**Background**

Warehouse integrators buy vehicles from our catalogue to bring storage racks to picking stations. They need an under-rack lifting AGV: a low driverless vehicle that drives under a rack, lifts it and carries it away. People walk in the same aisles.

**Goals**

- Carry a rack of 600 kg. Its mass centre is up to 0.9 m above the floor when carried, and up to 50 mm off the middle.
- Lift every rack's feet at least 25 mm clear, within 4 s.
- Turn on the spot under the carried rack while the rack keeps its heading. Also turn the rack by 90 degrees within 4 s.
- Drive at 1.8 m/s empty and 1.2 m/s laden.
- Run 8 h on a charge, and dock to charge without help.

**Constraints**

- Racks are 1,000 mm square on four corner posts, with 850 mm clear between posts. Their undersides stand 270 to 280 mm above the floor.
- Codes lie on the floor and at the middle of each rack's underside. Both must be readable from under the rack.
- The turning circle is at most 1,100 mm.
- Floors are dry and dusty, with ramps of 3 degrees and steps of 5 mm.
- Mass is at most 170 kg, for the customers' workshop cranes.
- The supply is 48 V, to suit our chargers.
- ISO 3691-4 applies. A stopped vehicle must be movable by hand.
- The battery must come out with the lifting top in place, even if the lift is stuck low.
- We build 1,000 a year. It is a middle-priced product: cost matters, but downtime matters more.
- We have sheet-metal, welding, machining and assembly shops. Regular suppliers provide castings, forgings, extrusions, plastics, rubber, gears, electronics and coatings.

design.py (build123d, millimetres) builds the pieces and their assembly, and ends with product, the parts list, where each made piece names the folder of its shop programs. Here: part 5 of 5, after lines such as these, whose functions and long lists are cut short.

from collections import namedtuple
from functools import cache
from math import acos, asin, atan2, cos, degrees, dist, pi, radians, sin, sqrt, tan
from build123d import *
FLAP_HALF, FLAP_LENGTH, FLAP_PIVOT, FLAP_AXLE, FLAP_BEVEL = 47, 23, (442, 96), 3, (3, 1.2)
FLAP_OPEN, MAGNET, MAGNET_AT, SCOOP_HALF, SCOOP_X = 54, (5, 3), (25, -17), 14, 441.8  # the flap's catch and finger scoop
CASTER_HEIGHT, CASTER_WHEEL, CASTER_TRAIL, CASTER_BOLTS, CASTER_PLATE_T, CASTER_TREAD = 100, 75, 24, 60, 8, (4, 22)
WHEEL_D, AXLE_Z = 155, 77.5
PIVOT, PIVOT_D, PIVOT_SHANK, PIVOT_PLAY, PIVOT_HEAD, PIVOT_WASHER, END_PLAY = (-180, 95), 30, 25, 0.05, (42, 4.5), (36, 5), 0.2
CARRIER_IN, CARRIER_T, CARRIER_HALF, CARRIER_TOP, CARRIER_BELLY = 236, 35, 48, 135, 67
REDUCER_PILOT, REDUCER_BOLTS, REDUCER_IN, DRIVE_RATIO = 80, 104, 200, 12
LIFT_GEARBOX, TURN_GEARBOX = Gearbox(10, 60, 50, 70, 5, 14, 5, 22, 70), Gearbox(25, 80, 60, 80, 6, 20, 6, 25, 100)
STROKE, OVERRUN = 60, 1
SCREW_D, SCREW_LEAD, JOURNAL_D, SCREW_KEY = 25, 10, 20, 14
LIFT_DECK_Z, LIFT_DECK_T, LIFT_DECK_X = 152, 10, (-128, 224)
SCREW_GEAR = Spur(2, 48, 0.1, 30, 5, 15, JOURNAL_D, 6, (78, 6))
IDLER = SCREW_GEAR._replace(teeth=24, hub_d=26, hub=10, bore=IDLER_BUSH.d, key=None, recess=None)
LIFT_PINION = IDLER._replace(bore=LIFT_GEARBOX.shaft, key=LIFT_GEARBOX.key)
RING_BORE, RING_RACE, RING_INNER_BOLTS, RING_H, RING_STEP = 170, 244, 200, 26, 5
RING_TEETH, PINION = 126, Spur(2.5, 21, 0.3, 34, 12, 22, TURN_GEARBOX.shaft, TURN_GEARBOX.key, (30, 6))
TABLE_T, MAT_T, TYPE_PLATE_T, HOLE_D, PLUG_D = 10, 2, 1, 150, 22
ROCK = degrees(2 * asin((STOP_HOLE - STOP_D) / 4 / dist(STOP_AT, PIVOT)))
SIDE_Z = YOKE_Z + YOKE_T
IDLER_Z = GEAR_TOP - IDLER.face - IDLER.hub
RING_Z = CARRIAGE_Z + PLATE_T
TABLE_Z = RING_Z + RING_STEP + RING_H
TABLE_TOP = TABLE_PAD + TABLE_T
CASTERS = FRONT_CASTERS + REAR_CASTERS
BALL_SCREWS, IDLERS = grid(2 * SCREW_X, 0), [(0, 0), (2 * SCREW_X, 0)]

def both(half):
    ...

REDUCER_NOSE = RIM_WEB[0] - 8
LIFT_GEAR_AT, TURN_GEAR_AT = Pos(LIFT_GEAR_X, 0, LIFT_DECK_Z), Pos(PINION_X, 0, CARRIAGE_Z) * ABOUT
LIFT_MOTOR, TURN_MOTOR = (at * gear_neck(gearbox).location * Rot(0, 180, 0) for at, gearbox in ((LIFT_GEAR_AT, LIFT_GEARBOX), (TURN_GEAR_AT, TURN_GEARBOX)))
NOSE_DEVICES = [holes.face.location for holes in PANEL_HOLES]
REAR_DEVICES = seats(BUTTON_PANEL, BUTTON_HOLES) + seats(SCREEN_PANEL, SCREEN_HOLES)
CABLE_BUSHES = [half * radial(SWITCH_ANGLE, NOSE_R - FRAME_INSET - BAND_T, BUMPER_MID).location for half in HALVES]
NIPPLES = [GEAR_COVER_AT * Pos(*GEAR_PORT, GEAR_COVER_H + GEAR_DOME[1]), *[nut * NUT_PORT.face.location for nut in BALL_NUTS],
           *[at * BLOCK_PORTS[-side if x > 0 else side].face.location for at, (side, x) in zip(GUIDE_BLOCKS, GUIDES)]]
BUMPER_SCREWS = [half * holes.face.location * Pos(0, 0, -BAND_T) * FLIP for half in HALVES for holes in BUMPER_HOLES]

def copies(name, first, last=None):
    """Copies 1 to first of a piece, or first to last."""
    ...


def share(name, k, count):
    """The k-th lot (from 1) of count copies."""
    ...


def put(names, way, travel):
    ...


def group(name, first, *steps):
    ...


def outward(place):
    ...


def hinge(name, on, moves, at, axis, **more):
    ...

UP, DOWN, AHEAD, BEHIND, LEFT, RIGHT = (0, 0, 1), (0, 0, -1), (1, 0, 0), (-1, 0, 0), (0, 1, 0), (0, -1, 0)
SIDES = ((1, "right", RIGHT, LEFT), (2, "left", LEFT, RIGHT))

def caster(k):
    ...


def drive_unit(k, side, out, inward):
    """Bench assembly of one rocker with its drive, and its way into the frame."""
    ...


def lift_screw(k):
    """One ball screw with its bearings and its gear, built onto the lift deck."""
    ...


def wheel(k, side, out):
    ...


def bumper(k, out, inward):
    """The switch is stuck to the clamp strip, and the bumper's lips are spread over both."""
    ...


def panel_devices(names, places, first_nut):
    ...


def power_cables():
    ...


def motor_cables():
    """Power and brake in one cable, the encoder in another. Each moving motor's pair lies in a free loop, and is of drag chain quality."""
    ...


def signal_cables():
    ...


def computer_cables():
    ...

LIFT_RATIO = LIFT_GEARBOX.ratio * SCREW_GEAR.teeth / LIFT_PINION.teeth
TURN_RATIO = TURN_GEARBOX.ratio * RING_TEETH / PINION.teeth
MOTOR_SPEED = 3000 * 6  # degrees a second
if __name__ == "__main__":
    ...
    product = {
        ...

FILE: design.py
        "joins": [
            # MIG fillets, stitched
            *[[name, "Floor-1", "weld"] for name in (*copies("Spar", 2), *copies("Bulkhead", 2), *copies("Caster bridge", 2), *copies("Gusset", 2), *copies("Bumper rail", 2), *copies("Kick strip", 2), *copies("Panel fork", 2),
                                                     "Front band-1", "Rear band-1", "Button panel-1", "Screen panel-1", "Sensor stand-1")],
            *[[spar, bulkhead, "weld"] for spar in copies("Spar", 2) for bulkhead in copies("Bulkhead", 2)],
            *[[name, "Bulkhead-1", "weld"] for name in copies("Caster bridge", 2)],
            *[[f"Pivot block-{k}", name, "weld"] for k in (1, 2) for name in (f"Spar-{k}", f"Gusset-{k}", "Bulkhead-2")],
            *[[f"Spar-{k}", f"Gusset-{k}", "weld"] for k in (1, 2)],
            *[[name, f"{piece}-{k}", "weld"] for k, name in enumerate(("Front band-1", "Rear band-1"), 1) for piece in ("Bumper rail", "Kick strip")],
            *[[nut, f"Caster bridge-{k}", "weld"] for k in (1, 2) for nut in share("Weld nut", k, 4)],  # projection welded
            *[[name, f"Drive carrier-{k}", "press"] for k in (1, 2) for name in (*share("Bush", k, 2), f"Stop pin-{k}")],
            *[[bush, f"Idler gear-{k}", "press"] for k in (1, 2) for bush in share("Idler bush", k, 2)],
            *[[name, "Lift deck-1", "press"] for name in copies("Idler pin", 2)],
            *[[name, "Floor-1", "snap"] for name in copies("Floor cap", 2)],
            *[[f"Cable bush-{k}", f"Bumper rail-{k}", "press"] for k in (1, 2)],
            ["Nipple insert-1", "Gear cover-1", "press"],  # heat-set
            ["Strap pad-1", "Battery strap-1", "glue"], ["Camera window-1", "Liner-1", "glue"], ["Floor window-1", "Floor-1", "glue"], ["Magnet-1", "Flap-1", "glue"],
            *[[f"Tyre-{k}", f"Wheel rim-{k}", "overmould"] for k in (1, 2)],
            *[[f"Dowel-{k}", f"Wheel output-{k}", "press"] for k in (1, 2)],
            *[[dowel, host, "press"] for k, host in enumerate(("Inner ring-1", "Outer ring-1", "Floor-1", "Lift deck-1"), 2) for dowel in share("Dowel", k, 2)],
            *[[hub, rotor, "clamp"] for hub, rotor in (("Wheel input-1", "Wheel rotor-1"), ("Wheel input-2", "Wheel rotor-2"), ("Lift input-1", "Small rotor-1"), ("Turn input-1", "Small rotor-2"))],
            *[[name, "Contact block-1", "press"] for name in copies("Contact pad", 2)],  # moulded in by their maker
            *[[name, "Board tray-1", "press"] for name in copies("Standoff", 4)],  # self-clinching
            *[[name, "Lifting plate-1", "glue"] for name in ("Mat-1", "Type plate-1", *copies("Plug", 12))],  # self-adhesive; the plugs peel out over screws and lifting eyes
            *[[f"Bumper switch-{k}", f"Clamp strip-{k}", "glue"] for k in (1, 2)],  # self-adhesive, and shut in by the bumper
            *[[lens, other, "glue"] for k, lens in enumerate(("Left lens-1", "Right lens-1"), 1) for other in ("Nose panel-1", f"Light strip-{k}")],
        ],
        "joints": [
            *[joint for _, side, out, _ in SIDES for joint in (
                hinge(f"{side} rocker", "frame", f"{side} carrier", (PIVOT[0], out[1] * (CARRIER_IN + CARRIER_T / 2), PIVOT[1]), LEFT, range=both(round(ROCK, 2))),
                hinge(f"{side} wheel", f"{side} carrier", f"{side} wheel", (0, out[1] * REDUCER_NOSE, AXLE_Z), LEFT),
                hinge(f"{side} rotor", f"{side} carrier", f"{side} rotor", (0, out[1] * REDUCER_IN, AXLE_Z), LEFT))],
            *[hinge(f"caster swivel {k}", on, f"caster fork {k}", (*at, CASTER_HEIGHT - 12), UP) for k, (at, on) in enumerate(zip(CASTERS, ("frame", "frame", "right carrier", "left carrier")), 1)],
            *[hinge(f"caster wheel {n}", f"caster fork {k}", f"caster wheel {n}", (x - CASTER_TRAIL, y + aside, CASTER_WHEEL / 2), LEFT)
              for k, (x, y) in enumerate(CASTERS, 1) for n, aside in zip((2 * k - 1, 2 * k), both(sum(CASTER_TREAD) / 2))],
            dict(name="lift", type="slide", on="frame", moves="carriage", at=[0, 0, SIDE_Z], axis=UP, range=[0, STROKE]),
            *[hinge(f"{name} {k}", "frame", f"{name} {k}", (*at, z), UP) for name, places, z in (("lift screw", BALL_SCREWS, LIFT_DECK_Z), ("idler", IDLERS, IDLER_Z + IDLER.hub)) for k, at in enumerate(places, 1)],
            hinge("lift pinion", "frame", "lift pinion", LIFT_GEAR_AT.position, UP),
            hinge("lift rotor", "frame", "lift rotor", LIFT_MOTOR.position, LEFT),
            hinge("turntable", "carriage", "plate", (0, 0, RING_Z + RING_H / 2), UP),
            hinge("pinion", "carriage", "pinion", TURN_GEAR_AT.position, UP),
            hinge("turn rotor", "carriage", "turn rotor", TURN_MOTOR.position, LEFT),
            hinge("flap", "frame", "flap", (FLAP_PIVOT[0], 0, FLAP_PIVOT[1]), RIGHT, range=[0, FLAP_OPEN], holds_by="hand"),
        ],
        # At its stops a rocker has moved its drive wheel by 7.4 and its caster by 5.6, which follows 10 of unevenness; the wheel disc then still clears the arch by 3.5.
        "stops": [
            *[{"joint": f"{side} rocker", "at": at, "between": [f"Stop pin-{k}", f"Spar-{k}"]} for k, side, *_ in SIDES for at in both(round(ROCK, 2))],
            {"joint": "flap", "at": 0, "between": ["Magnet-1", "Service port-1"]}, {"joint": "flap", "at": FLAP_OPEN, "between": ["Flap-1", "Nose panel-1"]}],
        "couples": [
            *[{"follows": f"{side} rotor", "drive": f"{side} wheel", "ratio": DRIVE_RATIO, "between": [f"Wheel input-{k}", f"Wheel output-{k}"], "unit": True} for k, side, *_ in SIDES],
            *[{"follows": f"lift screw {k}", "drive": "lift", "ratio": -360 / SCREW_LEAD, "between": [f"Ball screw-{k}", f"Ball nut-{k}"], "unit": True} for k in (1, 2)],
            *[{"follows": f"idler {k}", "drive": f"lift screw {k}", "ratio": -SCREW_GEAR.teeth / IDLER.teeth, "between": [f"Idler gear-{k}", f"Screw gear-{k}"]} for k in (1, 2)],
            {"follows": "lift screw 2", "drive": "idler 1", "ratio": -IDLER.teeth / SCREW_GEAR.teeth, "between": ["Screw gear-2", "Idler gear-1"]},
            {"follows": "lift pinion", "drive": "idler 2", "ratio": -IDLER.teeth / LIFT_PINION.teeth, "between": ["Lift pinion-1", "Idler gear-2"]},
            {"follows": "lift rotor", "drive": "lift pinion", "ratio": LIFT_GEARBOX.ratio, "between": ["Lift input-1", "Lift output-1"], "unit": True},
            {"follows": "pinion", "drive": "turntable", "ratio": -RING_TEETH / PINION.teeth, "between": ["Pinion-1", "Outer ring-1"]},
            {"follows": "turn rotor", "drive": "pinion", "ratio": TURN_GEARBOX.ratio, "between": ["Turn input-1", "Turn output-1"], "unit": True},
        ],
        "drives": [
            *[{"joint": f"{side} wheel", "by": [f"Wheel motor-{k}", f"Wheel rotor-{k}"], "rated": 26, "peak": 72, "speed": MOTOR_SPEED / DRIVE_RATIO, "brake": True} for k, side, *_ in SIDES],
            {"joint": "lift", "by": ["Small motor-1", "Small rotor-1"], "rated": 9000, "peak": 13500, "speed": MOTOR_SPEED / LIFT_RATIO * SCREW_LEAD / 360, "brake": True},
            {"joint": "turntable", "by": ["Small motor-2", "Small rotor-2"], "rated": 160, "peak": 320, "speed": MOTOR_SPEED / TURN_RATIO, "brake": True},
        ],
        "rolls": {"along": AHEAD, "wheels": [*[[f"{side} wheel", f"Tyre-{k}"] for k, side, *_ in SIDES], *[[f"caster wheel {k}", f"Caster wheel-{k}"] for k in range(1, 9)]]},
        "tools": [{"on": "Lifting plate-1", "at": [0, 0, TABLE_Z + TABLE_TOP + MAT_T], "payload_kg": 600}],
        "carries": [{"on": ["Lifting plate-1"], "newtons": 5900}],
        # 48 V from the battery, 60 A fuse, 100 A contactor, bus block, all in 10 mm2; the drives are looped in pairs, 20 A each and 60 A at peak.
        # The precharge unit bridges the contactor through 22 ohm (2.3 A) until the drives report 90 % of the pack's voltage; only then does the contactor close.
        # Drives: inside the spars - right and left wheel; outside, right - lift, left - turntable. Each feeds its motor and brake by the orange cable
        # (4 x 4 mm2 for 750 W, 4 x 1.5 mm2 for 400 W, with a brake pair), and reads its encoder by the green one. A grey one of its own brings CAN, quick stop,
        # both channels of safe torque off, and 24 V for logic, encoder and brake, which stays on through a stop, so that no axis loses its count.
        # 24 V 6 A from the converter, on the battery's fused side output, through the power button; this trunk bears the converter's limit of 7 A. Fast fuses on the board:
        # 2 A for the computer (1.4 A, with both cameras over Ethernet); 1 A for each of the four drives (0.6 A with its brake); 0.75 A for safety controller
        # and lidar (0.4 A); 0.5 A each for contactor, torque off and release (0.2 A), for screen, lights, sounder and sensors (0.3 A), and for the board's 5 V and 3.3 V.
        # Protective stop: the lidar's field outputs go to the safety controller. It drops quick stop at once, the motors ramp down (laden from 1.5 m/s at 1.2 m/s2, in 0.94 m;
        # empty from 2 m/s at 1.5, in 1.33 m), and only 1.5 s later, or if the speed doesn't fall, it opens the stop chains. So the brakes close at rest.
        # Fields: it reads both wheels' encoders and the lower limit sensor, and chooses the lidar's field set: empty to 2 m/s, laden to 1.5, slow to 0.8, or creep to 0.3.
        # The creep field passes between a rack's legs, and also holds at rest, in reverse and in a spin; so the vehicle can back off and lower its load.
        # Stop chains A and B: each starts at one delayed output of the safety controller, runs through both stop buttons and both bumpers, and holds one force-guided relay, K1 or K2.
        # Each relay opens one channel of safe torque off, and the two in series feed the contactor; so a button or bumper cuts the drives twice, at once, and the brakes fall in.
        # The relays' break contacts and the contactor's mirror contact are read before every start, and the drives try their brakes at each power-up.
        # With both relays out, the release button lifts the wheel brakes while it is held, so that a stopped vehicle can be pushed; lift and turntable have no release core or input.
        # If the battery is flat, a portable 24 V pack at the nose's socket feeds only the release and the wheel drives with their brakes (1.4 A); diodes on the board keep it off the rest.
        # Settings: forward torque is capped at 40 N m per wheel; after a stop at a step the vehicle backs off 150 mm and takes it at 0.3 m/s.
        # Charging: 30 A from the rear contacts to the battery's switched port. 1380 Wh can be used; 24 V takes 92 W from it on average, since a brake draws
        # only while its axis moves, and driving laden half of the time 74 W: 8.3 hours.
        "cables": power_cables() + motor_cables() + signal_cables() + computer_cables(),
        "order": [
            {"put": ["Floor-1"]},
            put(copies("Bulkhead", 2), UP, 80), put(copies("Spar", 2), UP, 80), put(copies("Gusset", 2), UP, 160), put(copies("Pivot block", 2), UP, 110),
            put(copies("Caster bridge", 2), UP, 80), put(copies("Weld nut", 8), UP, 10), put(["Button panel-1", "Screen panel-1", "Sensor stand-1", *copies("Panel fork", 2)], UP, 80),
            put(copies("Bumper rail", 2), UP, 80), put(copies("Kick strip", 2), DOWN, 20), put(["Front band-1", "Rear band-1"], UP, 90),
            *[put(f"Cable bush-{k}", -outward(at), 6) for k, at in enumerate(CABLE_BUSHES, 1)],
            *bumper(1, AHEAD, BEHIND), *bumper(2, BEHIND, AHEAD),
            *[put(f"Bumper screw-{k}", outward(at), 70) for k, at in enumerate(BUMPER_SCREWS, 1)],
            *[put(caster(k), DOWN, 80) for k in (1, 2)], put(copies("Caster screw", 8), DOWN, 105),
            put(copies("Floor cap", 2), DOWN, 10), put(copies("Dowel", 7, 8), UP, 10), put("Floor window-1", UP, 10), put("Bulkhead grommet-1", AHEAD, 12), put("Safety controller-1", UP, 160),
            *[step for side in SIDES for step in drive_unit(*side)],
            put(copies("Cover tab", 4), UP, 50),
            *[put(share("Tab screw", k, 4), inward, 12) for k, _, _, inward in SIDES],
            *[put(caster(k), DOWN, 80) for k in (3, 4)], put(copies("Caster screw", 9, 16), DOWN, 105),
            put([*copies("Servo drive", 2), *copies("Axis amplifier", 2), "Computer-1", "Converter-1", "Contactor-1", "Precharge unit-1", "Fuse holder-1", "Bus block-1"], UP, 160), put(copies("Floor screw", 22), UP, 160),
            *[put(share(name, k, 4), out, 12) for k, _, out, _ in SIDES for name in ("Cable clip", "Clip screw")],
            *[put(name, RIGHT, 12) for name in ("Clamp post-2", "Loop clamp-2", "Clip screw-10")],
            *[put(name, UP, 12) for name in ("Lead post-1", "Pair clamp-1", "Clip screw-12")],
            put(copies("Proximity sensor", 2), BEHIND, 40), put(copies("Sensor nut", 2), AHEAD, 35),
            *panel_devices(["Stop button-2", "Power button-1", "Sounder-1", "Release button-1", "Screen-1"], REAR_DEVICES, 3),
            *[group(f"nut and yoke {k}", [f"Ball screw-{k}", f"Ball nut-{k}"], put(f"Yoke-{k}", UP, 180), put(share("Nut screw", k, 6), DOWN, 25), put(f"Grease nipple-{k + 1}", RIGHT, 10)) for k in (1, 2)],
            *[group(f"idler {k}", [f"Idler gear-{k}"], put(f"Idler bush-{2 * k - 1}", DOWN, 15), put(f"Idler bush-{2 * k}", UP, 15)) for k in (1, 2)],
            group("gear cover", ["Gear cover-1"], put("Nipple insert-1", UP, 10), put("Grease nipple-1", UP, 10)),
            group("slewing ring", ["Inner ring-1", "Outer ring-1"], put(copies("Dowel", 3, 4), DOWN, 12)),
            group("turn drive", ["Carriage plate-1"],
                  put(["Turn gearbox-1", "Turn output-1", "Turn input-1"], DOWN, 45), put(copies("Turn gearbox screw", 4), UP, 25),
                  put(["Small motor-2", "Small rotor-2"], LEFT, 40), put(copies("Small motor screw", 5, 8), LEFT, 130), put("Clamp screw-4", DOWN, 40),
                  put("Pinion key-1", BEHIND, 10), put("Pinion-1", UP, 35), put("End washer-2", UP, 10), put("End screw-2", UP, 20),
                  put("Proximity sensor-3", DOWN, 25), put("Sensor nut-3", DOWN, 50)),
            # Both nuts are run to one height before the idlers go in, which then keep the screws in step; the yokes are screwed to the side plates last.
            group("lift", ["Lift deck-1"],
                  *lift_screw(1), *lift_screw(2),
                  put(["Lift gearbox-1", "Lift output-1", "Lift input-1"], DOWN, 50), put(copies("Lift gearbox screw", 4), UP, 25),
                  put("Gear key-1", AHEAD, 10), put("Lift pinion-1", UP, 35), put("End washer-1", UP, 10), put("End screw-1", UP, 20),
                  put("@idler 1", UP, 35), put("@idler 2", UP, 35), put(copies("Idler pin", 2), UP, 45),
                  put("@gear cover", UP, 40), put(copies("Gear cover screw", 4), UP, 35),
                  put(copies("Camera post", 2), UP, 40), put("Code camera-1", UP, 10), put(copies("Camera screw", 2), UP, 30), put("Code camera-2", DOWN, 10), put(copies("Camera screw", 3, 4), DOWN, 30),
                  put("Right cheek-1", RIGHT, 80), put(copies("Cross web", 2), LEFT, 100), put("Left cheek-1", LEFT, 80), put(copies("Dowel", 9, 10), UP, 45), put(copies("Lift deck screw", 6), UP, 50),
                  *[put(share("Web screw", k, 4), out, 30) for k, _, out, _ in SIDES], *[put(name, UP, 40) for name in ("Clamp post-3", "Lead clamp-1", "Clip screw-11")],
                  put(["Small motor-1", "Small rotor-1"], RIGHT, 45), put(copies("Small motor screw", 4), RIGHT, 130), put("Clamp screw-3", UP, 40),
                  *[step for k, _, out, _ in SIDES for step in (put(share("Guide rail", k, 2), out, 20), put(share("Rail screw", k, 8) + share("Rail tip screw", k, 2), out, 50))],
                  put(copies("Guide block", 4), UP, 185), *[put(f"Grease nipple-{k}", outward(at), 8) for k, at in enumerate(NIPPLES[3:], 4)],
                  *[step for k, side, out, _ in SIDES for step in (put(f"{side.title()} side plate-1", out, 20), put(share("Block screw", k, 8), out, 25))],
                  put(copies("Yoke screw", 8), DOWN, 45), *[put(name, LEFT, 12) for name in ("Clamp post-1", "Loop clamp-1", "Clip screw-9")],
                  put("@turn drive", UP, 180), put(copies("Carriage screw", 12), UP, 30), put("Gear shroud-1", UP, 85), put(copies("Shroud screw", 4), UP, 45),
                  put("@slewing ring", UP, 40), put(copies("Ring screw", 8), UP, 45), put(copies("Dowel", 5, 6), UP, 12)),
            put("@lift", UP, 200), put(copies("Cheek screw", 8), DOWN, 25),
            group("electronics", ["Board tray-1"], put(copies("Standoff", 4), DOWN, 45), put(copies("Antenna", 2), UP, 15), put(copies("Antenna nut", 2), DOWN, 45),
                  put("Control board-1", UP, 70), put(copies("Board screw", 4), UP, 70)),
            put("@electronics", UP, 130), put(copies("Bracket screw", 4), UP, 130),
            group("strap", ["Battery strap-1"], put("Strap pad-1", AHEAD, 45)),
            put("Battery-1", UP, 200), put("@strap", UP, 200), put(copies("Bracket screw", 9, 12), UP, 200),
            put("Contact plate-1", UP, 100), put(copies("Contact plate screw", 2), UP, 80),
            put(["Contact block-1", *copies("Contact pad", 2)], BEHIND, 30), put(copies("Contact screw", 2), BEHIND, 35),
            *[step for k, side, out, _ in SIDES for step in wheel(k, side, out)], put(copies("Floor screw", 23, 26), UP, 180),
            group("nose", ["Nose panel-1"], put(["Left lens-1", "Right lens-1"], BEHIND, 20), put(copies("Light strip", 2), BEHIND, 20),
                  put("Flap-1", BEHIND, 20), put("Magnet-1", BEHIND, 10), put("Service port-1", BEHIND, 15), put(copies("Port screw", 2), BEHIND, 12),
                  *panel_devices(["Stop button-1", "Network socket-1"], NOSE_DEVICES, 1),
                  put(copies("Cover post", 2), BEHIND, 20), put(copies("Panel screw", 4), BEHIND, 25)),
            put("@nose", UP, 100), put(copies("Cover post screw", 2), DOWN, 20),
            group("lidar", ["Lidar stand-1"], put(["Lidar base-1", "Lidar window-1", "Lidar head-1"], UP, 20), put(copies("Lidar screw", 4), DOWN, 15)),
            put("@lidar", UP, 130), put(copies("Bracket screw", 5, 8), UP, 130),
            put("Front cover-1", UP, 200), put(copies("Deck screw", 2), UP, 35),
            put("Liner-1", UP, 45), put(copies("Liner screw", 3), UP, 15), put("Camera window-1", UP, 25),
            put("Lifting plate-1", UP, 20), put(copies("Plate screw", 8), UP, 30),
            put("Type plate-1", UP, 10), put("Mat-1", UP, 10), put(copies("Plug", 12), UP, 10),
            # The rear cover carries no wire, and slides off under the plate. With strap and contact plate off, the battery follows it, even with the lift down.
            put("Rear cover-1", BEHIND, 490), *[put(share("Cover screw", k, 4), out, 15) for k, _, out, _ in SIDES],
        ],
        "show": [
            {"move": {"roll": 400}, "seconds": 1},
            {"move": {"lift": STROKE}, "seconds": 2.4},
            {"move": {"roll": 0, "turntable": 90}, "seconds": 1.4},
            {"move": {"turntable": 0, "lift": 0}, "seconds": 2.4},
        ],
        "spec": {"size": [940, 650, 253], "grams": 150000, "volts": 48, "run_hours": 8},
    }
